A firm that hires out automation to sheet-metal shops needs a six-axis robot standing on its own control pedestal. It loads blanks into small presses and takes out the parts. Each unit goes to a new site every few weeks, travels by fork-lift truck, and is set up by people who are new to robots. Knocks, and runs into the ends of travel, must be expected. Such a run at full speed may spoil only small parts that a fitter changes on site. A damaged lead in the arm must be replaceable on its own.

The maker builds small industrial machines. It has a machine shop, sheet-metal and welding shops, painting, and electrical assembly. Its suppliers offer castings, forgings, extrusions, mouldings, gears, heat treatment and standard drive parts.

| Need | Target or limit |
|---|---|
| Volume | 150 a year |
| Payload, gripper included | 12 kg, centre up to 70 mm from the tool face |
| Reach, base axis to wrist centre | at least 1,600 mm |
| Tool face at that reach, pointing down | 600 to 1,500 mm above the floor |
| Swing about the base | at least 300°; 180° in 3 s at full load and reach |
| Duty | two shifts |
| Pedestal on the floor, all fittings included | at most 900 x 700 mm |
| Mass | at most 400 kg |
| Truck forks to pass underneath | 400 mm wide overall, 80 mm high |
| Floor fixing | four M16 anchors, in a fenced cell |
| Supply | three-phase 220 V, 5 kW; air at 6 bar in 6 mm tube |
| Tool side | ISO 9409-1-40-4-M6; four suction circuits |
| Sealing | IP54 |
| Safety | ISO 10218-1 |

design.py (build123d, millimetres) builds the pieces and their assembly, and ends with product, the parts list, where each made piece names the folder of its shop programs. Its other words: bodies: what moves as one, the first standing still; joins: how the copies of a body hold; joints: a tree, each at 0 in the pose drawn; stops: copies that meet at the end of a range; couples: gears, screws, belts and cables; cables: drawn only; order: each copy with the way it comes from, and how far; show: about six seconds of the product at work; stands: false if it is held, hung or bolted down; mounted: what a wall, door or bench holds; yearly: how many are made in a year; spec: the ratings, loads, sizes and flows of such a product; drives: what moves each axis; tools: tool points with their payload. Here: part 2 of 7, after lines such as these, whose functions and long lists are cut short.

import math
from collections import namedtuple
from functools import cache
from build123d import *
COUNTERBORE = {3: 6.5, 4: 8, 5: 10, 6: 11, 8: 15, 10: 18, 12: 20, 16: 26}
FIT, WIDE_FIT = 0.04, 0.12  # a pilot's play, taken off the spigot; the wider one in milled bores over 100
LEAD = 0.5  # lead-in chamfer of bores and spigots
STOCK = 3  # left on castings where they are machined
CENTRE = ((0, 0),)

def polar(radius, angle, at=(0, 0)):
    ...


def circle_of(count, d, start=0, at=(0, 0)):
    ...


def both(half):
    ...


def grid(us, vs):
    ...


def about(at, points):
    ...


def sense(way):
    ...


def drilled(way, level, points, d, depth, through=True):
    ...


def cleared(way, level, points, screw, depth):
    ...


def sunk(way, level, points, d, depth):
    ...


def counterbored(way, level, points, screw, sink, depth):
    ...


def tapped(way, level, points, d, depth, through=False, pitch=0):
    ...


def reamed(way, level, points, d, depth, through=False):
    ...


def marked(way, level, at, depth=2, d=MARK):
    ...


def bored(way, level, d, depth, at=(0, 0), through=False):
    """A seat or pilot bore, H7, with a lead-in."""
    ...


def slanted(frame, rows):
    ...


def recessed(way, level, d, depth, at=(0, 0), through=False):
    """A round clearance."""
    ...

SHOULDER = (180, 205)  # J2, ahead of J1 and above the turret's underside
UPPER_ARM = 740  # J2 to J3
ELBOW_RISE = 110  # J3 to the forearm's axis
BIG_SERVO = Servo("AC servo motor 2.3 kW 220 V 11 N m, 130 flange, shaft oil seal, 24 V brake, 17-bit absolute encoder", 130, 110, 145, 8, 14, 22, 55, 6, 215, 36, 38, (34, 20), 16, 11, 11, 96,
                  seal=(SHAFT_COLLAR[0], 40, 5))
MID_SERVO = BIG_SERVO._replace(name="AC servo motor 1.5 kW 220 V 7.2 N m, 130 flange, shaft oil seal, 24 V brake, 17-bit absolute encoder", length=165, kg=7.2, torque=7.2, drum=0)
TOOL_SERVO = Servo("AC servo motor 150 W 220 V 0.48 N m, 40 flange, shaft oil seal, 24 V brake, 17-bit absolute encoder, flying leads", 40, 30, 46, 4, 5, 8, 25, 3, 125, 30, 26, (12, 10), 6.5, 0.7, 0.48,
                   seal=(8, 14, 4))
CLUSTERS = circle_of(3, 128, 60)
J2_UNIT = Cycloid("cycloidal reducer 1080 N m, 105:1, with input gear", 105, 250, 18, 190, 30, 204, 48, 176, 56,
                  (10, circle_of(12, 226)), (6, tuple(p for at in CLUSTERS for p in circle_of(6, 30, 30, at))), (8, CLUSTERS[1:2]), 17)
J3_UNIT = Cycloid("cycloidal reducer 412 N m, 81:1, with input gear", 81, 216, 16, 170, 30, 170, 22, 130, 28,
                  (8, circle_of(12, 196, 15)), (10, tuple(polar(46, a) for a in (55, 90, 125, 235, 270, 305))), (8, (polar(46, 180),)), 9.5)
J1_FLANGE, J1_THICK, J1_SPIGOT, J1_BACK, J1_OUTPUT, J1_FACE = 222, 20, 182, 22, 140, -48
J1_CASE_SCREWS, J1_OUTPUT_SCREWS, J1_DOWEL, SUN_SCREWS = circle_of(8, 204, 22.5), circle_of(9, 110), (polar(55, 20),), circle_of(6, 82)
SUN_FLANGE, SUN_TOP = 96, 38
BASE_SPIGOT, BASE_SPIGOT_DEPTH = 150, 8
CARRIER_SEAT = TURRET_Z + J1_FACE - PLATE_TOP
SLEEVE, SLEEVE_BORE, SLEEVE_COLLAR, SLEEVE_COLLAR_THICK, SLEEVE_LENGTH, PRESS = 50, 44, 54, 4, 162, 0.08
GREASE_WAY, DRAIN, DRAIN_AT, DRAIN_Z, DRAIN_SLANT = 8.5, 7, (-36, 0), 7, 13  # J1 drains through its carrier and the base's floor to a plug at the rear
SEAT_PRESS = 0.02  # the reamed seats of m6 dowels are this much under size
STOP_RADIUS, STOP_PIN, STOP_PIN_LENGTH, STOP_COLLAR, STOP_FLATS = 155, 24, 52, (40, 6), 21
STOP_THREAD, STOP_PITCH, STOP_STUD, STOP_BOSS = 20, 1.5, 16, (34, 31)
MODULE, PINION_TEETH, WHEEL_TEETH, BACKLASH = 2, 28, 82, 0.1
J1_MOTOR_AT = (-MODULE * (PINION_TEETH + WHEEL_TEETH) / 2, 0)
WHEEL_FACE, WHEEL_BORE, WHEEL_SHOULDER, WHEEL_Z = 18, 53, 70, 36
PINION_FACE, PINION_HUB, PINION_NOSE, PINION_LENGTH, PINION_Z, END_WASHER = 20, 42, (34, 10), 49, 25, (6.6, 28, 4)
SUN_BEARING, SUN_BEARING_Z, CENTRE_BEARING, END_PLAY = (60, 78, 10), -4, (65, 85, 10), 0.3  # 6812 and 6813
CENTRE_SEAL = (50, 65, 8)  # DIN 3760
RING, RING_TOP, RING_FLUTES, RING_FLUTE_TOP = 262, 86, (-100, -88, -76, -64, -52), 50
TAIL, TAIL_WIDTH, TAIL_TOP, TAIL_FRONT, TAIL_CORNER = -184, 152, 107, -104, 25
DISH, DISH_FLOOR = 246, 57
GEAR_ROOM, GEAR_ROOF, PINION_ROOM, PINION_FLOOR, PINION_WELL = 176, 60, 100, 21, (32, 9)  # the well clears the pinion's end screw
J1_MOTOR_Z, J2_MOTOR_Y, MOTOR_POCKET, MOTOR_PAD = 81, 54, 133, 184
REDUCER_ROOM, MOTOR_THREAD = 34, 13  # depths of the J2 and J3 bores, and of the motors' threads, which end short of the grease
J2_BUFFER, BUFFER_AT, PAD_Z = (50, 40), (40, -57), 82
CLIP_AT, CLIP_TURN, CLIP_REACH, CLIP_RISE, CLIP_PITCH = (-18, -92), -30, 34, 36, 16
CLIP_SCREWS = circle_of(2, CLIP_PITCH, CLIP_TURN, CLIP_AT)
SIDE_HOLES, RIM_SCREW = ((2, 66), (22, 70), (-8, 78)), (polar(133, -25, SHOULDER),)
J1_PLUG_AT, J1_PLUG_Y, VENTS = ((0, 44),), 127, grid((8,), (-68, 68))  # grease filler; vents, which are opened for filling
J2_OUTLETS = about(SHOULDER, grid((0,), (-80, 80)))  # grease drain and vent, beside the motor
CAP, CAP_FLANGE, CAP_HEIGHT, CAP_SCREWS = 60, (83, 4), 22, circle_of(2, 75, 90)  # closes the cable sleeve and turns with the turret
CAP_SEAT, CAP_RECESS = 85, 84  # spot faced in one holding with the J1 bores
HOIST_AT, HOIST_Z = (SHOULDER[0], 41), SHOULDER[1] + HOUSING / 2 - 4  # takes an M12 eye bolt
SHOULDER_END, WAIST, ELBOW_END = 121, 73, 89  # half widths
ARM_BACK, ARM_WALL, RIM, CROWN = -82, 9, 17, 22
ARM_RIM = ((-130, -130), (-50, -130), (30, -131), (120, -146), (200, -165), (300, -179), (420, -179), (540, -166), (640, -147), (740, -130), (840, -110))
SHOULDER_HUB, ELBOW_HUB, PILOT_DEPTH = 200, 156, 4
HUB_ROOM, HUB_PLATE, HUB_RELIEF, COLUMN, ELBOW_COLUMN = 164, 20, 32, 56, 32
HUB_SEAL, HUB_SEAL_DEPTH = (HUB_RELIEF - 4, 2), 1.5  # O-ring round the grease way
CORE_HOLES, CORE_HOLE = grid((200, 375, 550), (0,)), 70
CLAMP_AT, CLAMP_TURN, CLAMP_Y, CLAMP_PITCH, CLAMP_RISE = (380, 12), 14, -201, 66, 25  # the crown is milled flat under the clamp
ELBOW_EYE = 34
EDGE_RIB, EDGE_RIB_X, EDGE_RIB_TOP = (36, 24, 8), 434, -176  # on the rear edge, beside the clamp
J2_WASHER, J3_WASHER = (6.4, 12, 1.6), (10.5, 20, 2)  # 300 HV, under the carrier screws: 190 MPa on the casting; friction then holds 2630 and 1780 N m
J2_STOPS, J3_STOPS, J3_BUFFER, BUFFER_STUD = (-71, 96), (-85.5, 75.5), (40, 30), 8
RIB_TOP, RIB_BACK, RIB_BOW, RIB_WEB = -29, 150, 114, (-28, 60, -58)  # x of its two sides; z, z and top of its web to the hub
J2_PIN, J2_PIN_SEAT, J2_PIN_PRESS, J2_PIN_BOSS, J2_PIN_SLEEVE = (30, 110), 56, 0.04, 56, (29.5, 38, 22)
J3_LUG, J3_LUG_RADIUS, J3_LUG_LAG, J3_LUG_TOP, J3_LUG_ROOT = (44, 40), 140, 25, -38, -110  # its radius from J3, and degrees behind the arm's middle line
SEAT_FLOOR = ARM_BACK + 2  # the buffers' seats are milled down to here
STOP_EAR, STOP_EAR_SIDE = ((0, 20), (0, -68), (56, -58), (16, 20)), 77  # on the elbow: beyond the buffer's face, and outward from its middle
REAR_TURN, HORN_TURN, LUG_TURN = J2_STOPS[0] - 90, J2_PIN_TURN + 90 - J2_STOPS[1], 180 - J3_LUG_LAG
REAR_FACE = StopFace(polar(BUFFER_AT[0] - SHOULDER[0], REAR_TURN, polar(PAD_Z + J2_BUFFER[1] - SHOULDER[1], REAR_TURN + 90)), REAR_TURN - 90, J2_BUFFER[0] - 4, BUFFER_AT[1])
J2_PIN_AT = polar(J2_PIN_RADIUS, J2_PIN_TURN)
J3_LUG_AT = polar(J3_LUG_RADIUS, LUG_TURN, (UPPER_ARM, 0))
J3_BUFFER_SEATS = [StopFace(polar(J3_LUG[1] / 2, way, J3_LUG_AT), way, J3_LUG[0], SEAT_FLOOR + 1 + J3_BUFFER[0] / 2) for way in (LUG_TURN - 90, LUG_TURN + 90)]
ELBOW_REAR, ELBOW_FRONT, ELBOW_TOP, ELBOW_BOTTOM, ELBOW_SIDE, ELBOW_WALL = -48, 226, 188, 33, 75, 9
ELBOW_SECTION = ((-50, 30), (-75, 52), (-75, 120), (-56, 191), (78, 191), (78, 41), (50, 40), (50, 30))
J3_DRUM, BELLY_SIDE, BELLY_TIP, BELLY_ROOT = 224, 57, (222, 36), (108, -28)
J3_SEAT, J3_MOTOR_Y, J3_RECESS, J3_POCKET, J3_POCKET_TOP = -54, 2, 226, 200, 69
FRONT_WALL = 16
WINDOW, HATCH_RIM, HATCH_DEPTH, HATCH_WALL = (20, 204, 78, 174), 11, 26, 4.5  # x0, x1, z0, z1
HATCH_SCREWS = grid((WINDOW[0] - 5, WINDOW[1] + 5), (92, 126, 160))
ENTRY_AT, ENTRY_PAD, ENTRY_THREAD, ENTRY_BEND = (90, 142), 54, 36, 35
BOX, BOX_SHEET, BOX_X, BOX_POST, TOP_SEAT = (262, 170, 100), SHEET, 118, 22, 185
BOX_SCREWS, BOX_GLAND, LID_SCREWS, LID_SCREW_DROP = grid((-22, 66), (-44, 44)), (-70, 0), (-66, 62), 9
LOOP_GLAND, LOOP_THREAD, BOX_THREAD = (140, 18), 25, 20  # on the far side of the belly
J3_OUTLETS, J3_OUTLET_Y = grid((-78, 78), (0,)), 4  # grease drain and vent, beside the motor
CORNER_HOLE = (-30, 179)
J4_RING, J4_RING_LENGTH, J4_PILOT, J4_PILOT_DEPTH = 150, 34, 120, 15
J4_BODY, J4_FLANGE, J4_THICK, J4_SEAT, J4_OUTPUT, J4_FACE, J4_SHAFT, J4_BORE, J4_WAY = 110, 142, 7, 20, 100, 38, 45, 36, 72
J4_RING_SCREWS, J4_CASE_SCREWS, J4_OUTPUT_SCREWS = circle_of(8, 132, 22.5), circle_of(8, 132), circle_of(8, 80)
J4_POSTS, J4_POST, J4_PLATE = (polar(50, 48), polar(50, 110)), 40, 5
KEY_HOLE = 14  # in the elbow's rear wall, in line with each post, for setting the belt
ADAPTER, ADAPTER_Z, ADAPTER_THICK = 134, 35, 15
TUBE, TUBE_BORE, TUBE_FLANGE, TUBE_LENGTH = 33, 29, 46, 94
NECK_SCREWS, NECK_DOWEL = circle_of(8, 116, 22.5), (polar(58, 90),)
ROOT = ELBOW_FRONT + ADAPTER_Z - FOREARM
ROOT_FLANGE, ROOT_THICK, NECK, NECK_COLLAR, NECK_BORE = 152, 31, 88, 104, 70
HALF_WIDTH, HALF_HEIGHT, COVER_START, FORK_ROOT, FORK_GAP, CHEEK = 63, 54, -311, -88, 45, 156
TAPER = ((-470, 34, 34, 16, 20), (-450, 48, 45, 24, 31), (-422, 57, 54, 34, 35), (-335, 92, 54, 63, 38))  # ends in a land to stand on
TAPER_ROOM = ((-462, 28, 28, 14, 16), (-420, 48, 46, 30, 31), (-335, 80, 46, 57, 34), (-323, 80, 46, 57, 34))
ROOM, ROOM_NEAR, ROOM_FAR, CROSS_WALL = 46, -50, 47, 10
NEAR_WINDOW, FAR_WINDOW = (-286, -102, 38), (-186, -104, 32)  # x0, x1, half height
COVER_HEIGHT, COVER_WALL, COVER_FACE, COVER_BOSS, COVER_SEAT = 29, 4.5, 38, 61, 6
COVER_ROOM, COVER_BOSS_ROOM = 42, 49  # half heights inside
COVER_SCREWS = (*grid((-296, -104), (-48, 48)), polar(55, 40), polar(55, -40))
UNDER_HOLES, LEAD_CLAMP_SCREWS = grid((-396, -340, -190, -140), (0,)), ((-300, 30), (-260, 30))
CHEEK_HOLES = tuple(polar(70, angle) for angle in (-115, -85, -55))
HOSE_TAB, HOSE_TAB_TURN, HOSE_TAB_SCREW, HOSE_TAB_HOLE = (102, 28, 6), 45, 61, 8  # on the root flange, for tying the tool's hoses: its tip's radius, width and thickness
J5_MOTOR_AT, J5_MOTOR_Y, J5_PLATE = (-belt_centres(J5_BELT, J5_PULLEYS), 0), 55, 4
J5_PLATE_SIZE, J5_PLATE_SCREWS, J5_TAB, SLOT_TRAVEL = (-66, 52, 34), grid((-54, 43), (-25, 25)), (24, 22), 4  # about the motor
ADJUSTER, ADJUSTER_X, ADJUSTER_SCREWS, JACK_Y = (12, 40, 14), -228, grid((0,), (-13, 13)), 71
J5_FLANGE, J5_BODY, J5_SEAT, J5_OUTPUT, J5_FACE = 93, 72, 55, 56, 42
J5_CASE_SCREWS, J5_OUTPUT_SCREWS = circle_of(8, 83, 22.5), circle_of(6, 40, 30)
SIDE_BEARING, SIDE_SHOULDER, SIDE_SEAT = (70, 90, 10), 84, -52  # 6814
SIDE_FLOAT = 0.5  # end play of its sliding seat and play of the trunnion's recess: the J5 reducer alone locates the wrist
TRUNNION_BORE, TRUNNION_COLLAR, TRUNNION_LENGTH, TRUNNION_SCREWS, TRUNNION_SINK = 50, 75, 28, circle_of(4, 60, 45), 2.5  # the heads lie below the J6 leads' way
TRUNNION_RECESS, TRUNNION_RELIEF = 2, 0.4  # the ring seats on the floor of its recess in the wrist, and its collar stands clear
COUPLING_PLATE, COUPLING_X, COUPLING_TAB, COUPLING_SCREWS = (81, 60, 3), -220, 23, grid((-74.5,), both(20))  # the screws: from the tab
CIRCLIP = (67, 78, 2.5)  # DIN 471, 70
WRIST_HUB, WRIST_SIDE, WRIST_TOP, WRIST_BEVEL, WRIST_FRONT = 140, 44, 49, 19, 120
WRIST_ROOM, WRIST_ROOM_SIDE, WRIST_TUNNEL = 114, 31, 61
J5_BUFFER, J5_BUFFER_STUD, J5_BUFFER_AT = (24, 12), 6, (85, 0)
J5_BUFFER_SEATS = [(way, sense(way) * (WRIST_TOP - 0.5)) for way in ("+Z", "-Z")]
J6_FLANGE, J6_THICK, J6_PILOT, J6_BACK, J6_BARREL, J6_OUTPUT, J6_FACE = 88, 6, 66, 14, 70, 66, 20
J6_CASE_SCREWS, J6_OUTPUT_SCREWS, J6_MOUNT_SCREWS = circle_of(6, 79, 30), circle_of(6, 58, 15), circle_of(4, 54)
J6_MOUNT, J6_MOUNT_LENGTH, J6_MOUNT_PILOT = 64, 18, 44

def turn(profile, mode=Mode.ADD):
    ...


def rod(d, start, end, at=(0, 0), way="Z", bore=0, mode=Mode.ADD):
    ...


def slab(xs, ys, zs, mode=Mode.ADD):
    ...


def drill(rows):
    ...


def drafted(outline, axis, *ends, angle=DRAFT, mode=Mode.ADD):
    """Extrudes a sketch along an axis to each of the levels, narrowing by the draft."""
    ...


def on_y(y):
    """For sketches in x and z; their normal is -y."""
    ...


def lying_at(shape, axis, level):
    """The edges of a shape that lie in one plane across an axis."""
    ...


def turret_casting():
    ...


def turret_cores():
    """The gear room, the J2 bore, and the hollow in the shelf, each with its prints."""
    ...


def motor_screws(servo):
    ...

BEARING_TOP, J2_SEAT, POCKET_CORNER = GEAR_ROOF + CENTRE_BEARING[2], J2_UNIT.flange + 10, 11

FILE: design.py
TURRET_HOLES = (bored("-Z", 0, J1_SPIGOT, J1_BACK + 3) + bored("-Z", GEAR_ROOF, CENTRE_BEARING[1], CENTRE_BEARING[2] + END_PLAY)
                + recessed("-Z", BEARING_TOP, CENTRE_BEARING[1] - 8, 2) + bored("-Z", BEARING_TOP + 2, CENTRE_SEAL[1], CENTRE_SEAL[2])
                + recessed("-Z", BEARING_TOP + 2 + CENTRE_SEAL[2], SLEEVE + 4, 9, through=True)
                + tapped("-Z", GEAR_ROOF, VENTS, 8, RING_TOP + 2 - GEAR_ROOF, True)
                + tapped("-Z", 0, J1_CASE_SCREWS, 8, 13) + tapped("-Z", 0, ((-STOP_RADIUS, 0),), STOP_THREAD, STOP_STUD + 3, pitch=STOP_PITCH)
                + bored("+Z", J1_MOTOR_Z, MID_SERVO.pilot, 8, J1_MOTOR_AT) + tapped("+Z", J1_MOTOR_Z, about(J1_MOTOR_AT, motor_screws(MID_SERVO)), 8, MOTOR_THREAD)
                + recessed("+Z", RING_TOP + 3, J2_BUFFER[0] + 4, RING_TOP + 3 - PAD_Z, BUFFER_AT) + tapped("+Z", PAD_Z, (BUFFER_AT,), BUFFER_STUD, 14)
                + recessed("+Z", RING_TOP + 3, 36, RING_TOP + 3 - PAD_Z, CLIP_AT) + tapped("+Z", PAD_Z, CLIP_SCREWS, 5, 10)
                + recessed("+Z", PINION_FLOOR + 2, PINION_WELL[0], PINION_WELL[1] + 2, J1_MOTOR_AT) + tapped("+Z", CAP_SEAT, CAP_SCREWS, 4, 8)
                + sunk("+Z", HOIST_Z + 4, (HOIST_AT,), 30, 4) + tapped("+Z", HOIST_Z, (HOIST_AT,), 12, 22)
                + bored("-Y", 0, J2_UNIT.spigot, REDUCER_ROOM, SHOULDER) + tapped("-Y", 0, about(SHOULDER, J2_UNIT.case_screws[1]), 10, 20)
                + sunk("-Y", -RING / 2, SIDE_HOLES, 11, 4) + tapped("-Y", 4 - RING / 2, SIDE_HOLES, 6, 10) + sunk("-Y", -STOCK, RIM_SCREW, 10, STOCK) + tapped("-Y", 0, RIM_SCREW, 4, 8)
                + sunk("+Y", RING / 2, J1_PLUG_AT, 19, RING / 2 - J1_PLUG_Y) + drilled("+Y", J1_PLUG_Y, J1_PLUG_AT, GREASE_WAY, J1_PLUG_Y - GEAR_ROOM / 2 + 1) + tapped("+Y", J1_PLUG_Y, J1_PLUG_AT, 10, 14)
                + recessed("+Y", DISH_FLOOR, MOTOR_PAD, DISH_FLOOR - J2_MOTOR_Y, SHOULDER) + bored("+Y", J2_MOTOR_Y, BIG_SERVO.pilot, J2_MOTOR_Y - REDUCER_ROOM, SHOULDER, True)
                + tapped("+Y", J2_MOTOR_Y, about(SHOULDER, motor_screws(BIG_SERVO)), 8, MOTOR_THREAD)
                + tapped("+Y", J2_MOTOR_Y, J2_OUTLETS, 10, J2_MOTOR_Y - REDUCER_ROOM, True))
TURRET_MARK = marked("+Y", RING / 2, (0, 6))


def make_turret():
    with BuildPart() as turret:
        add(turret_casting())
        add(list(turret_cores()), mode=Mode.SUBTRACT)
        split(bisect_by=Plane.XY)
        with BuildSketch(Plane.XZ), Locations(SHOULDER):
            Circle(J2_SEAT / 2)
        extrude(amount=RING, mode=Mode.SUBTRACT)
        with BuildSketch(Plane.XY.offset(J1_MOTOR_Z)), Locations(J1_MOTOR_AT):
            RectangleRounded(MOTOR_POCKET, MOTOR_POCKET, POCKET_CORNER)
        extrude(amount=TAIL_TOP, mode=Mode.SUBTRACT)
        rod(CAP_RECESS, CAP_SEAT, RING_TOP + 5, mode=Mode.SUBTRACT)
        drill(TURRET_HOLES + TURRET_MARK)
    return turret.part


# ---------------------------------------------------------------- upper arm


SHOULDER_SEAT, ELBOW_SEAT, ARM_FACE, ELBOW_AT = -J2_UNIT.face, J3_SEAT - J3_UNIT.face, -166, (UPPER_ARM, 0)


def waist_arc():
    """Radius and x of the hollow arcs that join the two round ends."""
    low, high = 100, 100000
    reach = lambda radius, end: math.sqrt((radius + end) ** 2 - (radius + WAIST) ** 2)
    while high - low > 1e-9:
        radius = (low + high) / 2
        low, high = (radius, high) if reach(radius, SHOULDER_END) + reach(radius, ELBOW_END) < UPPER_ARM else (low, radius)
    return radius, reach(radius, SHOULDER_END)


def arm_outline(inset, y):
    radius, x = waist_arc()
    centre = Vector(x, radius + WAIST)
    low = centre.normalized() * (SHOULDER_END - inset)
    high = Vector(UPPER_ARM, 0) + (centre - Vector(UPPER_ARM, 0)).normalized() * (ELBOW_END - inset)
    with BuildSketch(on_y(y)) as outline:
        with BuildLine():
            ThreePointArc(low, (inset - SHOULDER_END, 0), (low.X, -low.Y))
            ThreePointArc((low.X, -low.Y), (x, inset - WAIST), (high.X, -high.Y))
            ThreePointArc((high.X, -high.Y), (UPPER_ARM + ELBOW_END - inset, 0), high)
            ThreePointArc(high, (x, WAIST - inset), low)
        make_face()
    return outline


def arm_layer(inset, back, rise, radius):
    """The arm's outline, from the plane y = back out to the S-curve of its rim, moved out by rise."""
    curve = [(x, y - rise) for x, y in ARM_RIM]
    with BuildPart() as layer:
        drafted(arm_outline(inset, back), "Y", back - 150)
        with BuildSketch(Plane.XY.offset(-2 * SHOULDER_END)):
            with BuildLine():
                Spline(*curve)
                Polyline(curve[-1], (curve[-1][0], 0), (curve[0][0], 0), curve[0])
            make_face()
        extrude(amount=4 * SHOULDER_END, dir=(0, 0, 1), mode=Mode.INTERSECT)
        fillet([e for e in layer.edges() if max((e @ t).Y for t in (0, 0.5, 1)) < back - 1], radius)
    return layer.part


def face_ends(face, stock=0):
    return [polar(face.width / 2, face.way + side, polar(stock, face.way, face.at)) for side in both(90)]


def on_seat(face):
    (x, z), (u, w) = face.at, polar(1, face.way)
    return Plane((x, face.y, z), x_dir=(0, 1, 0), z_dir=(u, 0, w)).location


def lug_outline(stock):
    with BuildSketch(on_y(ARM_BACK)) as outline, Locations(J3_LUG_AT):
        RectangleRounded(J3_LUG[0] + 2, J3_LUG[1] + 2 * stock, 3, rotation=LUG_TURN)
    return outline


def stop_rib():
    rear, (low, high, top) = face_ends(REAR_FACE, 0.5), RIB_WEB
    with BuildPart() as rib:
        with BuildSketch(on_y(ARM_BACK), mode=Mode.PRIVATE) as plan:
            Polygon((RIB_BACK, low), (RIB_BACK, high), *rear, (RIB_BOW, high / 2), (RIB_BOW, low), align=None)
            fillet(plan.vertices(), 3)
        drafted(plan, "Y", RIB_TOP)
        with BuildSketch(on_y(ARM_BACK), mode=Mode.PRIVATE) as web, Locations((RIB_BACK / 2, (low + high) / 2)):
            Rectangle(RIB_BOW, high - low)
        drafted(web, "Y", top)
    return rib.part


@cache
def arm_casting():
    with BuildPart() as casting:
        add([arm_layer(0, ARM_BACK, 0, 6), arm_layer(RIM, ARM_BACK, CROWN, 10)])
        ledge = next(face for face in casting.faces() if face.inner_wires())
        fillet(ledge.inner_wires()[0].edges(), 4)
        for at, hub, face in (((0, 0), SHOULDER_HUB, SHOULDER_SEAT), (ELBOW_AT, ELBOW_HUB, ELBOW_SEAT)):
            with BuildSketch(on_y(ARM_BACK), mode=Mode.PRIVATE) as boss, Locations(at):
                Circle(hub / 2)
            drafted(boss, "Y", face + PILOT_DEPTH + STOCK)
        with BuildSketch(on_y(ARM_BACK), mode=Mode.PRIVATE) as rib, Locations((EDGE_RIB_X, WAIST)):
            RectangleRounded(*EDGE_RIB)
        drafted(rib, "Y", EDGE_RIB_TOP)
        add(stop_rib())
        drafted(lug_outline(STOCK + 1), "Y", J3_LUG_TOP)
    return casting.part


@cache
def arm_core():
    with BuildPart() as core:
        add([arm_layer(ARM_WALL, ARM_BACK - ARM_WALL, -ARM_WALL, 4), arm_layer(RIM + ARM_WALL, ARM_BACK - ARM_WALL, CROWN - ARM_WALL, 4)])
        extrude(lug_outline(STOCK + 1).sketch, ARM_BACK - J3_LUG_ROOT, mode=Mode.SUBTRACT)  # the lug's root runs into the side wall
        fillet(lying_at(core.part, "Y", ARM_BACK - ARM_WALL), 2)
        rod(HUB_ROOM, ARM_BACK - ARM_WALL, -J2_UNIT.face - HUB_PLATE, way="Y")
        rod(ELBOW_HUB - 2 * ARM_WALL, ARM_BACK, ELBOW_SEAT - HUB_PLATE, ELBOW_AT, "Y", mode=Mode.SUBTRACT)
        for at in about(ELBOW_AT, J3_UNIT.output_screws[1]):
            rod(ELBOW_COLUMN, 0, -300, at, "Y", mode=Mode.SUBTRACT)
        rod(ELBOW_EYE + 10, 0, -300, ELBOW_AT, "Y", mode=Mode.SUBTRACT)
        for at in CLUSTERS:
            rod(COLUMN, 0, -300, at, "Y", mode=Mode.SUBTRACT)
        rod(COLUMN / 2, 0, -300, way="Y", mode=Mode.SUBTRACT)
        rod(J2_PIN_BOSS, 0, -300, J2_PIN_AT, "Y", mode=Mode.SUBTRACT)
        for at in CORE_HOLES:
            rod(CORE_HOLE, ARM_BACK - 2 * ARM_WALL, ARM_BACK + 30, at, "Y")
    return core.part


J2_HEADS, J3_HEADS, J2_PLUG, J3_PLUG = -122, -130, -147, -131
CLAMP_SCREWS = grid((0,), both(CLAMP_PITCH / 2))
HUB_RELIEFS = recessed("+Y", SHOULDER_SEAT, HUB_RELIEF, HUB_SEAL_DEPTH) + recessed("+Y", ELBOW_SEAT, HUB_RELIEF, HUB_SEAL_DEPTH, ELBOW_AT)
ARM_HOLES = (bored("+Y", SHOULDER_SEAT + PILOT_DEPTH, J2_UNIT.output, PILOT_DEPTH) + bored("+Y", ELBOW_SEAT + PILOT_DEPTH, J3_UNIT.output, PILOT_DEPTH, ELBOW_AT)
             + cleared("+Y", SHOULDER_SEAT, J2_UNIT.output_screws[1], 6, SHOULDER_SEAT - J2_HEADS) + sunk("-Y", ARM_FACE, J2_UNIT.output_screws[1], J2_WASHER[1] + 1, J2_HEADS - ARM_FACE)
             + cleared("+Y", ELBOW_SEAT, about(ELBOW_AT, J3_UNIT.output_screws[1]), 10, ELBOW_SEAT - J3_HEADS)
             + sunk("-Y", ARM_FACE, about(ELBOW_AT, J3_UNIT.output_screws[1]), J3_WASHER[1] + 1, J3_HEADS - ARM_FACE)
             + reamed("+Y", SHOULDER_SEAT, J2_UNIT.dowel[1], 8, 10) + reamed("+Y", ELBOW_SEAT, about(ELBOW_AT, J3_UNIT.dowel[1]), 8, 10)
             + drilled("+Y", SHOULDER_SEAT, CENTRE, GREASE_WAY, SHOULDER_SEAT - J2_PLUG) + sunk("-Y", ARM_FACE, CENTRE, 19, J2_PLUG - ARM_FACE) + tapped("-Y", J2_PLUG, CENTRE, 10, 14)
             + drilled("+Y", ELBOW_SEAT, (ELBOW_AT,), GREASE_WAY, ELBOW_SEAT - J3_PLUG) + sunk("-Y", ARM_FACE, (ELBOW_AT,), ELBOW_EYE, J3_PLUG - ARM_FACE) + tapped("-Y", J3_PLUG, (ELBOW_AT,), 10, 14)
             + tapped("-Y", CLAMP_Y, circle_of(2, CLAMP_PITCH, 90 + CLAMP_TURN, CLAMP_AT), 5, 8, True))
PIN_SOCKET = bored("+Y", ARM_BACK, J2_PIN[0], J2_PIN_SEAT, J2_PIN_AT)
BUFFER_HOLES = slanted(on_seat(J3_BUFFER_SEATS[0]), tapped("+Z", 0, CENTRE, BUFFER_STUD, J3_LUG[1], True))
ARM_MARKS = marked("+Z", SHOULDER_HUB / 2, (0, SHOULDER_SEAT - 2), 2.5) + marked("+X", UPPER_ARM + ELBOW_END, (ARM_BACK - 5, 0))


def make_upper_arm():
    with BuildPart() as arm:
        add(arm_casting())
        add(arm_core(), mode=Mode.SUBTRACT)
        rod(SHOULDER_HUB + 10, SHOULDER_SEAT + PILOT_DEPTH, 0, way="Y", mode=Mode.SUBTRACT)
        rod(ELBOW_HUB + 10, ELBOW_SEAT + PILOT_DEPTH, 0, ELBOW_AT, "Y", mode=Mode.SUBTRACT)
        split(bisect_by=on_y(CLAMP_Y), keep=Keep.BOTTOM)
        for seat in J3_BUFFER_SEATS:
            with Locations(on_seat(seat)):
                slab((SEAT_FLOOR - seat.y, seat.width), both(seat.width / 2 + STOCK), (0, 2 * STOCK), Mode.SUBTRACT)
        drill(ARM_HOLES + HUB_RELIEFS + PIN_SOCKET + BUFFER_HOLES + ARM_MARKS)
    return arm.part


# ---------------------------------------------------------------- elbow housing

J4_AT = (0, ELBOW_RISE)


def stop_ear(stop, side):
    angle, reach = stop - 90 - J3_LUG_LAG, J3_LUG[1] / 2 + J3_BUFFER[1]
    return [polar(side * (reach + beyond), angle + 90, polar(J3_LUG_RADIUS + out, angle)) for beyond, out in STOP_EAR][::-side]


STOP_EARS = [stop_ear(stop, side) for stop, side in zip(J3_STOPS, both(1))]


@cache
def elbow_casting():
    with BuildPart() as box:
        with BuildSketch(Plane.XZ, mode=Mode.PRIVATE) as side:
            Polygon((ELBOW_REAR, ELBOW_BOTTOM), (ELBOW_FRONT + STOCK + 2, ELBOW_BOTTOM), (ELBOW_FRONT + STOCK + 2, ELBOW_TOP), (ELBOW_REAR, ELBOW_TOP), align=None)
            fillet(side.vertices().group_by(Axis.X)[0], 8)
        drafted(side, "Y", *both(ELBOW_SIDE + 10))
        with BuildSketch(Plane.YZ) as section:
            Polygon(*ELBOW_SECTION[::-1], align=None)
            fillet([v for v in section.vertices() if v.X == -ELBOW_SIDE], 12)
        extrude(amount=2 * ELBOW_FRONT, both=True, mode=Mode.INTERSECT)
    with BuildPart() as casting:
        with BuildSketch(Plane.XZ, mode=Mode.PRIVATE) as side:
            Circle(J3_DRUM / 2)
            Polygon((0, 0), BELLY_ROOT, BELLY_TIP, (BELLY_TIP[0], ELBOW_RISE / 2), (0, ELBOW_RISE / 2), align=None)
            fillet(side.vertices().sort_by_distance((*BELLY_ROOT, 0))[0], 20)
        drafted(side, "Y", *both(BELLY_SIDE))
        add(box.part)
        with BuildSketch(on_y(-ELBOW_SIDE - STOCK), mode=Mode.PRIVATE) as pad, Locations(ENTRY_AT):
            Circle(ENTRY_PAD / 2)
        drafted(pad, "Y", -BELLY_SIDE, angle=-5)
        for corners in STOP_EARS:
            with BuildSketch(Plane.XZ, mode=Mode.PRIVATE) as ear:
                Polygon(*corners, align=None)
                fillet(ear.vertices(), 3)
            drafted(ear, "Y", -STOP_EAR_SIDE)
    return casting.part


@cache
def elbow_cores():
    """The J4 room, the J3 motor's pocket and the J3 bore, each with its prints."""
    x0, x1, z0, z1 = WINDOW
    sill = z0 - 2  # clears the J4 motor
    with BuildPart() as room:
        with BuildSketch(Plane.YZ.offset(ELBOW_REAR + ELBOW_WALL + 2)) as section:
            Polygon((-46, -12), (46, -12), (46, 49), (63, 49), (63, 175), (-51, 175), (-66, 119), (-66, 56), (-46, 39), align=None)
        extrude(amount=ELBOW_FRONT - FRONT_WALL - ELBOW_REAR - ELBOW_WALL - 2)
        with BuildSketch(Plane.XZ):
            Polygon((BELLY_ROOT[0], BELLY_ROOT[1] + 13), (BELLY_TIP[0], BELLY_TIP[1] + 13), (BELLY_TIP[0], 200), (-100, 200), (-100, 0), align=None)
        extrude(amount=100, both=True, mode=Mode.INTERSECT)
        rod(J3_RECESS + 2 * ELBOW_WALL, -100, J3_SEAT + 24, way="Y", mode=Mode.SUBTRACT)
        rod(J3_UNIT.spigot + 2 * ELBOW_WALL, -100, J3_SEAT + REDUCER_ROOM + ELBOW_WALL, way="Y", mode=Mode.SUBTRACT)
        with BuildSketch(Plane.XZ):
            Circle(J3_DRUM / 2 - 2)
            split(bisect_by=Plane.XZ.offset(-sill))
        extrude(amount=100, both=True, mode=Mode.SUBTRACT)
        with BuildSketch(on_y(50)), Locations(((x0 + x1) / 2, (sill + z1) / 2)):
            RectangleRounded(x1 - x0, z1 - sill, 8)
        extrude(amount=-60)
        rod(J4_PILOT - 2 * STOCK, ELBOW_FRONT - FRONT_WALL - 5, ELBOW_FRONT + 35, J4_AT, "X")
    with BuildPart() as pocket:
        with BuildSketch(on_y(J3_MOTOR_Y + STOCK)):
            Circle(J3_POCKET / 2)
            split(bisect_by=Plane.XZ.offset(-J3_POCKET_TOP + STOCK))
        extrude(amount=-100)
    with BuildPart() as bore:
        rod(J3_RECESS - 2 * STOCK, -ELBOW_SIDE - 25, J3_SEAT - STOCK, way="Y")
        rod(J3_UNIT.spigot - 2 * STOCK, J3_SEAT - STOCK, J3_SEAT + REDUCER_ROOM - STOCK, way="Y")
    return room.part, pocket.part, bore.part


ELBOW_HOLES = (recessed("-Y", -ELBOW_SIDE - STOCK, J3_RECESS, J3_SEAT + ELBOW_SIDE + STOCK) + bored("-Y", J3_SEAT, J3_UNIT.spigot, REDUCER_ROOM)
               + tapped("-Y", J3_SEAT, J3_UNIT.case_screws[1], 8, 20)
               + recessed("-Y", -ELBOW_SIDE - STOCK, ENTRY_PAD + 4, 2, ENTRY_AT) + tapped("-Y", -ELBOW_SIDE - 1, (ENTRY_AT,), ENTRY_THREAD, 24, True, 1.5)
               + bored("-Y", J3_SEAT + REDUCER_ROOM, MID_SERVO.pilot, J3_MOTOR_Y - J3_SEAT - REDUCER_ROOM, through=True)
               + tapped("+Y", J3_MOTOR_Y, motor_screws(MID_SERVO), 8, MOTOR_THREAD) + tapped("+Y", ELBOW_SIDE, HATCH_SCREWS, 4, 9)
               + sunk("+Y", BELLY_SIDE, (LOOP_GLAND,), LOOP_THREAD + 10, 2) + tapped("+Y", BELLY_SIDE - 2, (LOOP_GLAND,), LOOP_THREAD, 9, True, 1.5)
               + sunk("+Y", J3_MOTOR_Y + STOCK + 1, J3_OUTLETS, 19, J3_MOTOR_Y + STOCK + 1 - J3_OUTLET_Y) + tapped("+Y", J3_OUTLET_Y, J3_OUTLETS, 10, 14)
               + drilled("+Y", J3_OUTLET_Y, J3_OUTLETS, GREASE_WAY, J3_OUTLET_Y - J3_SEAT - REDUCER_ROOM)
               + sunk("-Y", -62, (CORNER_HOLE,), 7, 8)
               + bored("+X", ELBOW_FRONT, J4_PILOT, FRONT_WALL + 6, J4_AT, True) + tapped("+X", ELBOW_FRONT, about(J4_AT, J4_RING_SCREWS), 6, 14)
               + sunk("+Z", ELBOW_TOP, about((BOX_X, 0), BOX_SCREWS), 18, ELBOW_TOP - TOP_SEAT) + tapped("+Z", TOP_SEAT, about((BOX_X, 0), BOX_SCREWS), 6, 10, True)
               + sunk("+Z", ELBOW_TOP, about((BOX_X, 0), (BOX_GLAND,)), 29, ELBOW_TOP - TOP_SEAT) + tapped("+Z", TOP_SEAT, about((BOX_X, 0), (BOX_GLAND,)), BOX_THREAD, 10, True, 1.5))
KEY_HOLES = drilled("-X", ELBOW_REAR, about(J4_AT, J4_POSTS), KEY_HOLE, ELBOW_WALL + 2)
J3_PAD = (MOTOR_POCKET + 2, 2 * J3_POCKET_TOP, POCKET_CORNER)


def make_elbow():
    with BuildPart() as elbow:
        add(elbow_casting())
        add(list(elbow_cores()), mode=Mode.SUBTRACT)
        split(bisect_by=Plane.YZ.offset(ELBOW_FRONT), keep=Keep.BOTTOM)
        split(bisect_by=on_y(ELBOW_SIDE))
        with BuildSketch(on_y(J3_MOTOR_Y)):
            RectangleRounded(*J3_PAD)
        extrude(amount=-ELBOW_SIDE, mode=Mode.SUBTRACT)
        drill(ELBOW_HOLES + KEY_HOLES)
    return elbow.part


# ---------------------------------------------------------------- forearm


def octagon(x, width, height, top, side, ridge):
    """A section of the forearm; its sides meet in a faint ridge at the mould's parting."""
    quarter = [(width + ridge, 0), (width, side), (top, height)]
    half = quarter + [(-y, z) for y, z in quarter[:0:-1]]
    return Face(Wire.make_polygon([(x, y, z) for y, z in half] + [(x, -y, -z) for y, z in half]))


@cache
def forearm_casting():
    side, collar = HALF_WIDTH + STOCK + 2, ROOT + ROOT_THICK + STOCK
    with BuildPart() as neck:
        with BuildSketch() as section:
            Polygon((ROOT, 0), (TAPER[2][0], 0), (TAPER[2][0], NECK / 2), (collar, NECK / 2), (collar, NECK_COLLAR / 2), (ROOT, NECK_COLLAR / 2), align=None)
            fillet(section.vertices().sort_by_distance((collar, NECK / 2, 0))[0], 7)
        revolve(axis=Axis.X)
    with BuildPart() as flange:
        rod(ROOT_FLANGE, ROOT - 2 * STOCK, collar + STOCK, way="X")
        with BuildSketch(mode=Mode.PRIVATE) as plan, Locations((ROOT + ROOT_THICK / 2, 0)):
            Rectangle(ROOT_THICK + 2 * STOCK + 3, 2 * ROOT_FLANGE)
        drafted(plan, "Z", *both(ROOT_FLANGE), mode=Mode.INTERSECT)
    with BuildPart() as fork:
        with BuildSketch(Plane.XZ) as outline:
            Circle(CHEEK / 2)
            with Locations((COVER_START / 2, 0)):
                Rectangle(-COVER_START, 2 * HALF_HEIGHT)
            fillet([v for v in outline.vertices() if COVER_START < v.X < 0], 12)
        extrude(amount=side + 1, both=True)
        with BuildSketch(Plane.XY, mode=Mode.PRIVATE) as plan:
            Polygon((COVER_START - 5, -side), (CHEEK, -side), (CHEEK, 2 * STOCK - 1 - FORK_GAP), (FORK_ROOT + STOCK + 2, 2 * STOCK - 1 - FORK_GAP),
                    (FORK_ROOT + STOCK + 2, FORK_GAP + 1 - 2 * STOCK), (CHEEK, FORK_GAP + 1 - 2 * STOCK), (CHEEK, side), (COVER_START - 5, side), align=None)
            fillet([v for v in plan.vertices() if v.X == FORK_ROOT + STOCK + 2], 8)
        drafted(plan, "Z", *both(CHEEK / 2 + 2), mode=Mode.INTERSECT)
    with BuildPart() as casting:
        loft([octagon(*row, ridge=0.9) for row in (*TAPER, (COVER_START + 2 * STOCK, *TAPER[-1][1:]))], ruled=True)
        with BuildSketch(mode=Mode.PRIVATE) as plan, Locations((COVER_START + STOCK + 1, 0)):
            Rectangle(-COVER_START, 2 * CHEEK, align=(Align.MAX, Align.CENTER))
        drafted(plan, "Z", *both(CHEEK), mode=Mode.INTERSECT)
        add([flange.part, neck.part, fork.part])
    return casting.part


@cache
def forearm_core():
    with BuildPart() as core:
        loft([octagon(*row, ridge=0.01) for row in TAPER_ROOM], ruled=True)
        rod(NECK_BORE, ROOT - 50, TAPER_ROOM[1][0] + 5, way="X")
        with BuildSketch(Plane.YZ.offset(TAPER_ROOM[-1][0] - 10)), Locations(((ROOM_NEAR + ROOM_FAR) / 2, 0)):
            RectangleRounded(ROOM_FAR - ROOM_NEAR, 2 * ROOM - 0.5, 6)
        extrude(amount=FORK_ROOT - CROSS_WALL - TAPER_ROOM[-1][0] + 10)
        for (x0, x1, half), way in ((NEAR_WINDOW, 1), (FAR_WINDOW, -1)):
            with BuildSketch(Plane.XZ), Locations(((x0 + x1) / 2, 0)):
                RectangleRounded(x1 - x0, 2 * half, 6)
            extrude(amount=way * (HALF_WIDTH + 35))
    return core.part

FOREARM_HOLES = (bored("-X", ROOT, ADAPTER, ADAPTER_THICK) + reamed("-X", ROOT + ADAPTER_THICK, NECK_DOWEL, 6, 8)
                 + cleared("-X", ROOT + ADAPTER_THICK, NECK_SCREWS, 6, ROOT_THICK - ADAPTER_THICK)
                 + recessed("+Y", HALF_WIDTH, J5_FLANGE + 2, HALF_WIDTH - J5_SEAT) + bored("+Y", J5_SEAT, J5_BODY, J5_SEAT - FORK_GAP, through=True)
                 + tapped("+Y", J5_SEAT, J5_CASE_SCREWS, 4, J5_SEAT - FORK_GAP, True) + tapped("+Y", HALF_WIDTH, COVER_SCREWS, 4, 9)
                 + tapped("+Y", J5_MOTOR_Y, about(J5_MOTOR_AT, J5_PLATE_SCREWS[:2]), 5, J5_MOTOR_Y - ROOM_FAR, True) + tapped("+Y", J5_MOTOR_Y, about(J5_MOTOR_AT, J5_PLATE_SCREWS[2:]), 5, 10)
                 + tapped("+Y", HALF_WIDTH, about((ADJUSTER_X, 0), ADJUSTER_SCREWS), 4, 9)
                 + bored("-Y", -HALF_WIDTH, SIDE_BEARING[1] + 0.02, SIDE_SEAT + SIDE_FLOAT + HALF_WIDTH)
                 + recessed("-Y", SIDE_SEAT + SIDE_FLOAT, SIDE_SHOULDER, -SIDE_SEAT - SIDE_FLOAT - FORK_GAP, through=True)
                 + tapped("-Y", -HALF_WIDTH, COVER_SCREWS + about((COUPLING_X, 0), COUPLING_SCREWS), 4, 9) + tapped("-Z", -HALF_HEIGHT, UNDER_HOLES, 6, HALF_HEIGHT - ROOM + 1, True)
                 + cleared("-Z", -HALF_HEIGHT, LEAD_CLAMP_SCREWS, 6, HALF_HEIGHT - ROOM + 1)
                 + tapped("-X", ROOT + ADAPTER_THICK, (polar(HOSE_TAB_SCREW, HOSE_TAB_TURN),), 5, ROOT_THICK - ADAPTER_THICK, True))
FOREARM_MARKS = marked("+Y", ROOT_FLANGE / 2, (ROOT + 5, 0)) + marked("-Z", -CHEEK / 2, (0, -FORK_GAP - 5)) + drilled("-Y", -HALF_WIDTH, CHEEK_HOLES, 5, 6, False)
PLATE_POCKET = (J5_MOTOR_AT[0] + J5_PLATE_SIZE[0] - 12, J5_MOTOR_AT[0] + J5_PLATE_SIZE[1] + 6, J5_PLATE_SIZE[2] + 4, 6.5)  # x0, x1, half height, corner
CUTTER_RADIUS = 10.5


def make_forearm():
    with BuildPart() as forearm:
        add(forearm_casting())
        add(forearm_core(), mode=Mode.SUBTRACT)
        split(bisect_by=Plane.YZ.offset(ROOT))
        rod(ROOT_FLANGE + 2, ROOT + ROOT_THICK, ROOT + ROOT_THICK + 2 * STOCK, way="X", bore=NECK_COLLAR, mode=Mode.SUBTRACT)
        for side in both(1):
            slab((COVER_START, CHEEK), (side * HALF_WIDTH, side * CHEEK), both(CHEEK), Mode.SUBTRACT)
        with BuildSketch(), Locations((FORK_ROOT + CHEEK, 0)):
            RectangleRounded(2 * CHEEK, 2 * FORK_GAP, CUTTER_RADIUS)
        extrude(amount=CHEEK, both=True, mode=Mode.SUBTRACT)
        with BuildSketch(on_y(J5_MOTOR_Y)), Locations(((PLATE_POCKET[0] + PLATE_POCKET[1]) / 2, 0)):
            RectangleRounded(PLATE_POCKET[1] - PLATE_POCKET[0], 2 * PLATE_POCKET[2], PLATE_POCKET[3])
        extrude(amount=-20, mode=Mode.SUBTRACT)
        drill(FOREARM_HOLES + FOREARM_MARKS)
    return forearm.part


def cover_body(half, boss, top_half, top_boss, rear, low, high):
    """A bar with sloping sides that ends in a cone round the wrist's axis."""
    with BuildPart() as body:
        loft([Face(Wire.make_polygon([(x, -h, z), (0, -h, z), (0, h, z), (x, h, z)])) for x, h, z in ((rear, half, low), (rear + 1, top_half, high))])
        turn([(0, low), (boss, low), (boss - 0.5, low + COVER_SEAT + STOCK), (top_boss, high), (0, high)])
    return body.part


@cache
def cover_casting():
    grown = STOCK * (HALF_HEIGHT - COVER_FACE) / COVER_HEIGHT
    with BuildPart() as casting:
        add(cover_body(HALF_HEIGHT + grown, COVER_BOSS, COVER_FACE, COVER_FACE + 3, COVER_START + 1, -STOCK, COVER_HEIGHT))
        fillet(lying_at(casting.part, "Z", COVER_HEIGHT), 2.5)
    return casting.part


def with_print(room):
    """A core that stands on a print below the parting."""
    with BuildPart() as core:
        add(room)
        with BuildSketch(Plane.XY.offset(-STOCK), mode=Mode.PRIVATE) as seat:
            size = room.bounding_box()
            with Locations((size.center().X, 0)):
                RectangleRounded(size.size.X - 4, min(size.size.Y, 2 * COVER_ROOM) - 4, COVER_ROOM - 3)
        drafted(seat, "Z", -25, angle=5)
    return core.part


@cache
def cover_core():
    room = cover_body(COVER_ROOM + 1.5, COVER_BOSS_ROOM + 0.5, COVER_FACE - 4, COVER_FACE - 1, COVER_START + 8, -STOCK, COVER_HEIGHT - COVER_WALL)
    return with_print(room.fillet(2, lying_at(room, "Z", COVER_HEIGHT - COVER_WALL)))


COVER_HOLES = cleared("-Z", 0, COVER_SCREWS, 4, COVER_SEAT) + sunk("+Z", COVER_HEIGHT, COVER_SCREWS, COUNTERBORE[4], COVER_HEIGHT - COVER_SEAT)


def make_cover():
    with BuildPart() as cover:
        add(cover_casting())
        add(cover_core(), mode=Mode.SUBTRACT)
        split(bisect_by=Plane.XY)
        drill(COVER_HOLES)
    return cover.part


HATCH = (WINDOW[1] - WINDOW[0], WINDOW[3] - WINDOW[2])
HATCH_AT = ((WINDOW[0] + WINDOW[1]) / 2, (WINDOW[2] + WINDOW[3]) / 2)
HATCH_POINTS = tuple((x - HATCH_AT[0], z - HATCH_AT[1]) for x, z in HATCH_SCREWS)
HATCH_FLANGE, HATCH_OUTLINE = 6, (HATCH[0] + 2 * HATCH_RIM, HATCH[1] + 2 * HATCH_RIM - 2, 12)
HATCH_HOLES = counterbored("+Z", HATCH_FLANGE + 1, HATCH_POINTS, 4, 1, HATCH_FLANGE + 1)


@cache
def hatch_casting():
    with BuildPart() as casting:
        with BuildSketch(Plane.XY.offset(-STOCK), mode=Mode.PRIVATE) as rim:
            RectangleRounded(*HATCH_OUTLINE)
        drafted(rim, "Z", HATCH_FLANGE + 1)
        with BuildSketch(Plane.XY.offset(-STOCK), mode=Mode.PRIVATE) as dome:
            RectangleRounded(HATCH[0], HATCH[1] + 2 * HATCH_WALL + 4, 12)
        drafted(dome, "Z", HATCH_DEPTH)
        fillet(lying_at(casting.part, "Z", HATCH_DEPTH), 6)
    return casting.part


@cache
def hatch_core():
    with BuildPart() as room:
        with BuildSketch(Plane.XY.offset(-STOCK), mode=Mode.PRIVATE) as plan:
            RectangleRounded(HATCH[0] - 2 * HATCH_WALL, HATCH[1] + 4, 7.5)
        drafted(plan, "Z", HATCH_DEPTH - HATCH_WALL)
        fillet(lying_at(room.part, "Z", HATCH_DEPTH - HATCH_WALL), 3)
    return with_print(room.part)


def make_hatch():
    with BuildPart() as hatch:
        add(hatch_casting())
        add(hatch_core(), mode=Mode.SUBTRACT)
        split(bisect_by=Plane.XY)
        drill(HATCH_HOLES)
    return hatch.part


# ---------------------------------------------------------------- wrist body


@cache
def wrist_casting():
    side, front = WRIST_SIDE + STOCK, WRIST_FRONT + STOCK + 1
    with BuildPart() as casting:
        with BuildSketch(Plane.XZ, mode=Mode.PRIVATE) as nose:
            Polygon((0, -WRIST_TOP), (front, -WRIST_TOP), (front, WRIST_TOP), (0, WRIST_TOP), align=None)
        drafted(nose, "Y", *both(side + 1))
        with BuildSketch(Plane.YZ) as section:
            Rectangle(2 * side, 2 * WRIST_TOP + 2)
            chamfer(section.vertices(), WRIST_BEVEL + STOCK + 1)
        extrude(amount=front + 1, mode=Mode.INTERSECT)
        with BuildSketch(Plane.XZ, mode=Mode.PRIVATE) as hub:
            Circle(WRIST_HUB / 2)
        drafted(hub, "Y", *both(side))
    return casting.part


@cache
def wrist_core():
    with BuildPart() as core:
        rod(WRIST_ROOM, -WRIST_ROOM_SIDE, WRIST_ROOM_SIDE, way="Y")
        fillet(core.edges().filter_by(GeomType.CIRCLE), 6)
        rod(WRIST_TUNNEL, 0, WRIST_FRONT + 40, way="X")
        rod(TRUNNION_BORE - 4, 0, -WRIST_SIDE - 30, way="Y")
    return core.part


TRUNNION_Y = TRUNNION_RECESS - WRIST_SIDE
J5_BUFFER_HOLES = [row for way, level in J5_BUFFER_SEATS
                   for row in sunk(way, level + 2 * sense(way), (J5_BUFFER_AT,), J5_BUFFER[0] + 2, 2) + tapped(way, level, (J5_BUFFER_AT,), J5_BUFFER_STUD, 10)]
WRIST_HOLES = (bored("+Y", WRIST_SIDE, J5_OUTPUT, WRIST_SIDE - J5_FACE) + cleared("+Y", J5_FACE, J5_OUTPUT_SCREWS, 5, J5_FACE - WRIST_ROOM_SIDE)
               + recessed("-Y", -WRIST_SIDE, SIDE_BEARING[0] + SIDE_FLOAT, TRUNNION_RECESS) + recessed("-Y", TRUNNION_Y, TRUNNION_BORE + 2, -TRUNNION_Y - WRIST_ROOM_SIDE + 3, through=True)
               + tapped("-Y", TRUNNION_Y, TRUNNION_SCREWS, 4, -TRUNNION_Y - WRIST_ROOM_SIDE, True) + sunk("-Y", WRIST_ROOM_SIDE - 3, J5_OUTPUT_SCREWS, COUNTERBORE[5], 6)
               + bored("+X", WRIST_FRONT, J6_PILOT, J6_BACK + J6_MOUNT_LENGTH + 5) + tapped("+X", WRIST_FRONT, J6_CASE_SCREWS, 4, 11)
               + J5_BUFFER_HOLES)
WRIST_MARK = marked("-Z", -WRIST_HUB / 2, (0, 5 - WRIST_SIDE), 3)


def make_wrist():
    with BuildPart() as wrist:
        add(wrist_casting())
        add(wrist_core(), mode=Mode.SUBTRACT)
        slab((-WRIST_HUB, WRIST_FRONT), both(WRIST_SIDE), both(WRIST_HUB), Mode.INTERSECT)
        drill(WRIST_HOLES + WRIST_MARK)
    return wrist.part


# ---------------------------------------------------------------- turned pieces


def broken(profile, size=LEAD):
    """A turned profile with its outer corners chamfered; a point with a third number has that chamfer."""
    points, area = [Vector(*p[:2]) for p in profile], sum(a[0] * b[1] - b[0] * a[1] for a, b in zip(profile, [*profile[1:], profile[0]]))
    out = []
    for k, here in enumerate(points):
        before, after = (here - points[k - 1]).normalized(), (points[(k + 1) % len(points)] - here).normalized()
        cut = profile[k][2] if len(profile[k]) > 2 else size
        sharp = here.X > 0 and cut and before.cross(after).Z * area > 0 and abs(before.dot(after)) < 0.01
        out += [here - before * cut, here + after * cut] if sharp else [here]
    return [(round(p.X, 4), round(p.Y, 4)) for p in out]


def stepped(outside, inside=None, start=0, size=LEAD):
    """A profile from steps of (diameter, up to z), outside and inside."""
    sides = []
    for steps in (outside, inside or [(0, outside[-1][1])]):
        sides.append([p for (d, end), begin in zip(steps, [start, *(z for _, z in steps)]) for p in ((d / 2, begin), (d / 2, end))])
    return broken(sides[0] + sides[1][::-1], size)


SEAT_LENGTH = BASE_SPIGOT_DEPTH + CARRIER_SEAT
SLEEVE_PROFILE = broken([(SLEEVE_BORE / 2, -SLEEVE_COLLAR_THICK, 1), (SLEEVE_COLLAR / 2, -SLEEVE_COLLAR_THICK), (SLEEVE_COLLAR / 2, 0), ((SLEEVE + PRESS) / 2, 0),
                         ((SLEEVE + PRESS) / 2, SEAT_LENGTH - 2), ((SLEEVE - FIT) / 2, SEAT_LENGTH - 1), ((SLEEVE - FIT) / 2, SLEEVE_LENGTH, 1), (SLEEVE_BORE / 2, SLEEVE_LENGTH, 1)])


def make_sleeve():
    with BuildPart() as sleeve:
        turn(SLEEVE_PROFILE)
    return sleeve.part


def gear_outline(teeth):
    """Involute teeth of 20 degrees, the first one on +x."""
    pitch = MODULE * teeth / 2
    base, tip, root = pitch * math.cos(math.radians(20)), pitch + MODULE, pitch - 1.25 * MODULE
    involute = lambda r: math.tan(math.acos(base / r)) - math.acos(base / r)
    half = lambda r: math.degrees((math.pi * MODULE - BACKLASH) / (4 * pitch) + involute(pitch) - involute(max(r, base)))
    radii = [root + (tip - root) * k / 5 for k in range(6)]
    edges = []
    for k in range(teeth):
        mid, step = 360 * k / teeth, 360 / teeth
        rising, falling = [polar(r, mid - half(r)) for r in radii], [polar(r, mid + half(r)) for r in radii[::-1]]
        edges += [Edge.make_spline([Vector(p) for p in rising]), Edge.make_three_point_arc(rising[-1], polar(tip, mid), falling[0]),
                  Edge.make_spline([Vector(p) for p in falling]), Edge.make_three_point_arc(falling[-1], polar(root, mid + step / 2), polar(root, mid + step - half(root)))]
    return Face(Wire(edges))


HUB_ROOT = 0.8  # radius at the foot of a gear's hub, against quench cracks
WHEEL_SEAT, WHEEL_STEP, WHEEL_TOP = SUN_TOP - WHEEL_Z, GEAR_ROOF - WHEEL_Z, BEARING_TOP - WHEEL_Z
WHEEL_OUTSIDE = [(MODULE * (WHEEL_TEETH + 2), WHEEL_FACE), (WHEEL_SHOULDER, WHEEL_STEP), (CENTRE_BEARING[0] + 0.02, WHEEL_TOP)]
WHEEL_INSIDE = [(SUN_FLANGE, WHEEL_SEAT), (WHEEL_BORE, WHEEL_TOP)]
WHEEL_HOLES = cleared("+Z", WHEEL_FACE, SUN_SCREWS, 5, WHEEL_FACE - WHEEL_SEAT)


def make_wheel():
    with BuildPart() as wheel:
        turn(stepped(WHEEL_OUTSIDE, WHEEL_INSIDE))
        fillet(min(lying_at(wheel.part, "Z", WHEEL_FACE), key=lambda e: e.length if e.is_closed else math.inf), HUB_ROOT)
        extrude(gear_outline(WHEEL_TEETH), WHEEL_TOP, mode=Mode.INTERSECT)
        drill(WHEEL_HOLES)
    return wheel.part


def key_top(servo):
    """How far the key stands from the shaft's axis, DIN 6885."""
    return servo.shaft / 2 + 0.4 * servo.key


def keyway(servo, start, end):
    """JS9, for a DIN 6885 key of h9 whose flanks bear in it."""
    slab((0, key_top(servo) + 0.3), both(servo.key / 2), (start, end), Mode.SUBTRACT)


PINION_TEETH_ZS = (PINION_NOSE[1], PINION_NOSE[1] + PINION_FACE)
PINION_OUTSIDE, PINION_INSIDE = [PINION_NOSE, (MODULE * (PINION_TEETH + 2), PINION_TEETH_ZS[1]), (PINION_HUB, PINION_LENGTH)], [(MID_SERVO.shaft, PINION_LENGTH)]


def make_pinion():
    with BuildPart() as pinion:
        turn(stepped(PINION_OUTSIDE, PINION_INSIDE))
        fillet([min(lying_at(pinion.part, "Z", z), key=lambda e: e.length if e.is_closed else math.inf) for z in PINION_TEETH_ZS], HUB_ROOT)
        extrude(gear_outline(PINION_TEETH), PINION_LENGTH, mode=Mode.INTERSECT)
        keyway(MID_SERVO, 0, PINION_LENGTH)
    return pinion.part


J4_RING_PROFILE = stepped([(J4_PILOT - WIDE_FIT, 0), (J4_RING, J4_RING_LENGTH)], [(J4_WAY, 0), (J4_BODY, J4_SEAT), (J4_FLANGE + 2, J4_RING_LENGTH)], -J4_PILOT_DEPTH, 0.8)
J4_RING_HEADS = 13
J4_RING_HOLES = (counterbored("+Z", J4_SEAT, J4_RING_SCREWS, 6, J4_SEAT - J4_RING_HEADS, J4_SEAT)
                 + tapped("+Z", J4_SEAT, J4_CASE_SCREWS, 5, 15) + tapped("-Z", -J4_PILOT_DEPTH, J4_POSTS, 6, J4_PILOT_DEPTH, True))
J4_RING_MARK = marked("+X", J4_RING / 2, (0, J4_RING_LENGTH - 5), 0.8)


def make_j4_ring():
    with BuildPart() as ring:
        turn(J4_RING_PROFILE)
        drill(J4_RING_HOLES + J4_RING_MARK)
    return ring.part


ADAPTER_SEAT, TUBE_FLANGE_THICK = J4_FACE - ADAPTER_Z, 3
ADAPTER_PROFILE = stepped([(ADAPTER - WIDE_FIT, ADAPTER_THICK)], [(J4_OUTPUT, ADAPTER_SEAT), (TUBE_FLANGE, ADAPTER_SEAT + TUBE_FLANGE_THICK), (TUBE, ADAPTER_THICK)])
ADAPTER_HOLES = (counterbored("+Z", ADAPTER_THICK, J4_OUTPUT_SCREWS, 5, 6, ADAPTER_THICK - ADAPTER_SEAT)
                 + tapped("+Z", ADAPTER_THICK, NECK_SCREWS, 6, ADAPTER_THICK, True) + reamed("+Z", ADAPTER_THICK, NECK_DOWEL, 6 - SEAT_PRESS, 8))


def make_adapter():
    with BuildPart() as adapter:
        turn(ADAPTER_PROFILE)
        drill(ADAPTER_HOLES)
    return adapter.part


TUBE_PROFILE = stepped([(TUBE, 0), (TUBE_FLANGE - 0.1, TUBE_FLANGE_THICK)], [(TUBE_BORE, TUBE_FLANGE_THICK)], -TUBE_LENGTH)


def make_tube():
    with BuildPart() as tube:
        turn(TUBE_PROFILE)
    return tube.part


TRUNNION_STEP = TRUNNION_Y - SIDE_SEAT
TRUNNION_PROFILE = stepped([(SIDE_BEARING[0] - FIT, TRUNNION_RECESS + TRUNNION_RELIEF), (TRUNNION_COLLAR, TRUNNION_STEP), (SIDE_BEARING[0] + 0.01, TRUNNION_LENGTH)], [(TRUNNION_BORE, TRUNNION_LENGTH)])
CIRCLIP_GROOVE = (TRUNNION_STEP + SIDE_BEARING[2], TRUNNION_STEP + SIDE_BEARING[2] + CIRCLIP[2] + 0.15)
TRUNNION_HOLES = counterbored("+Z", TRUNNION_LENGTH, TRUNNION_SCREWS, 4, TRUNNION_SINK, TRUNNION_LENGTH)


def make_trunnion():
    with BuildPart() as trunnion:
        turn(TRUNNION_PROFILE)
        rod(TRUNNION_COLLAR, *CIRCLIP_GROOVE, bore=CIRCLIP[0], mode=Mode.SUBTRACT)
        drill(TRUNNION_HOLES)
    return trunnion.part


J6_MOUNT_PROFILE = stepped([(J6_MOUNT, J6_MOUNT_LENGTH), (J6_MOUNT_PILOT - FIT, J6_MOUNT_LENGTH + 2)], [(TOOL_SERVO.pilot, J6_MOUNT_LENGTH + 2)])
J6_MOUNT_HOLES = cleared("-Z", 0, J6_MOUNT_SCREWS, 3, J6_MOUNT_LENGTH) + tapped("-Z", 0, motor_screws(TOOL_SERVO), 4, 9)


def make_j6_mount():
    with BuildPart() as mount:
        turn(J6_MOUNT_PROFILE)
        drill(J6_MOUNT_HOLES)
    return mount.part


FLANGE_PILOT = 30
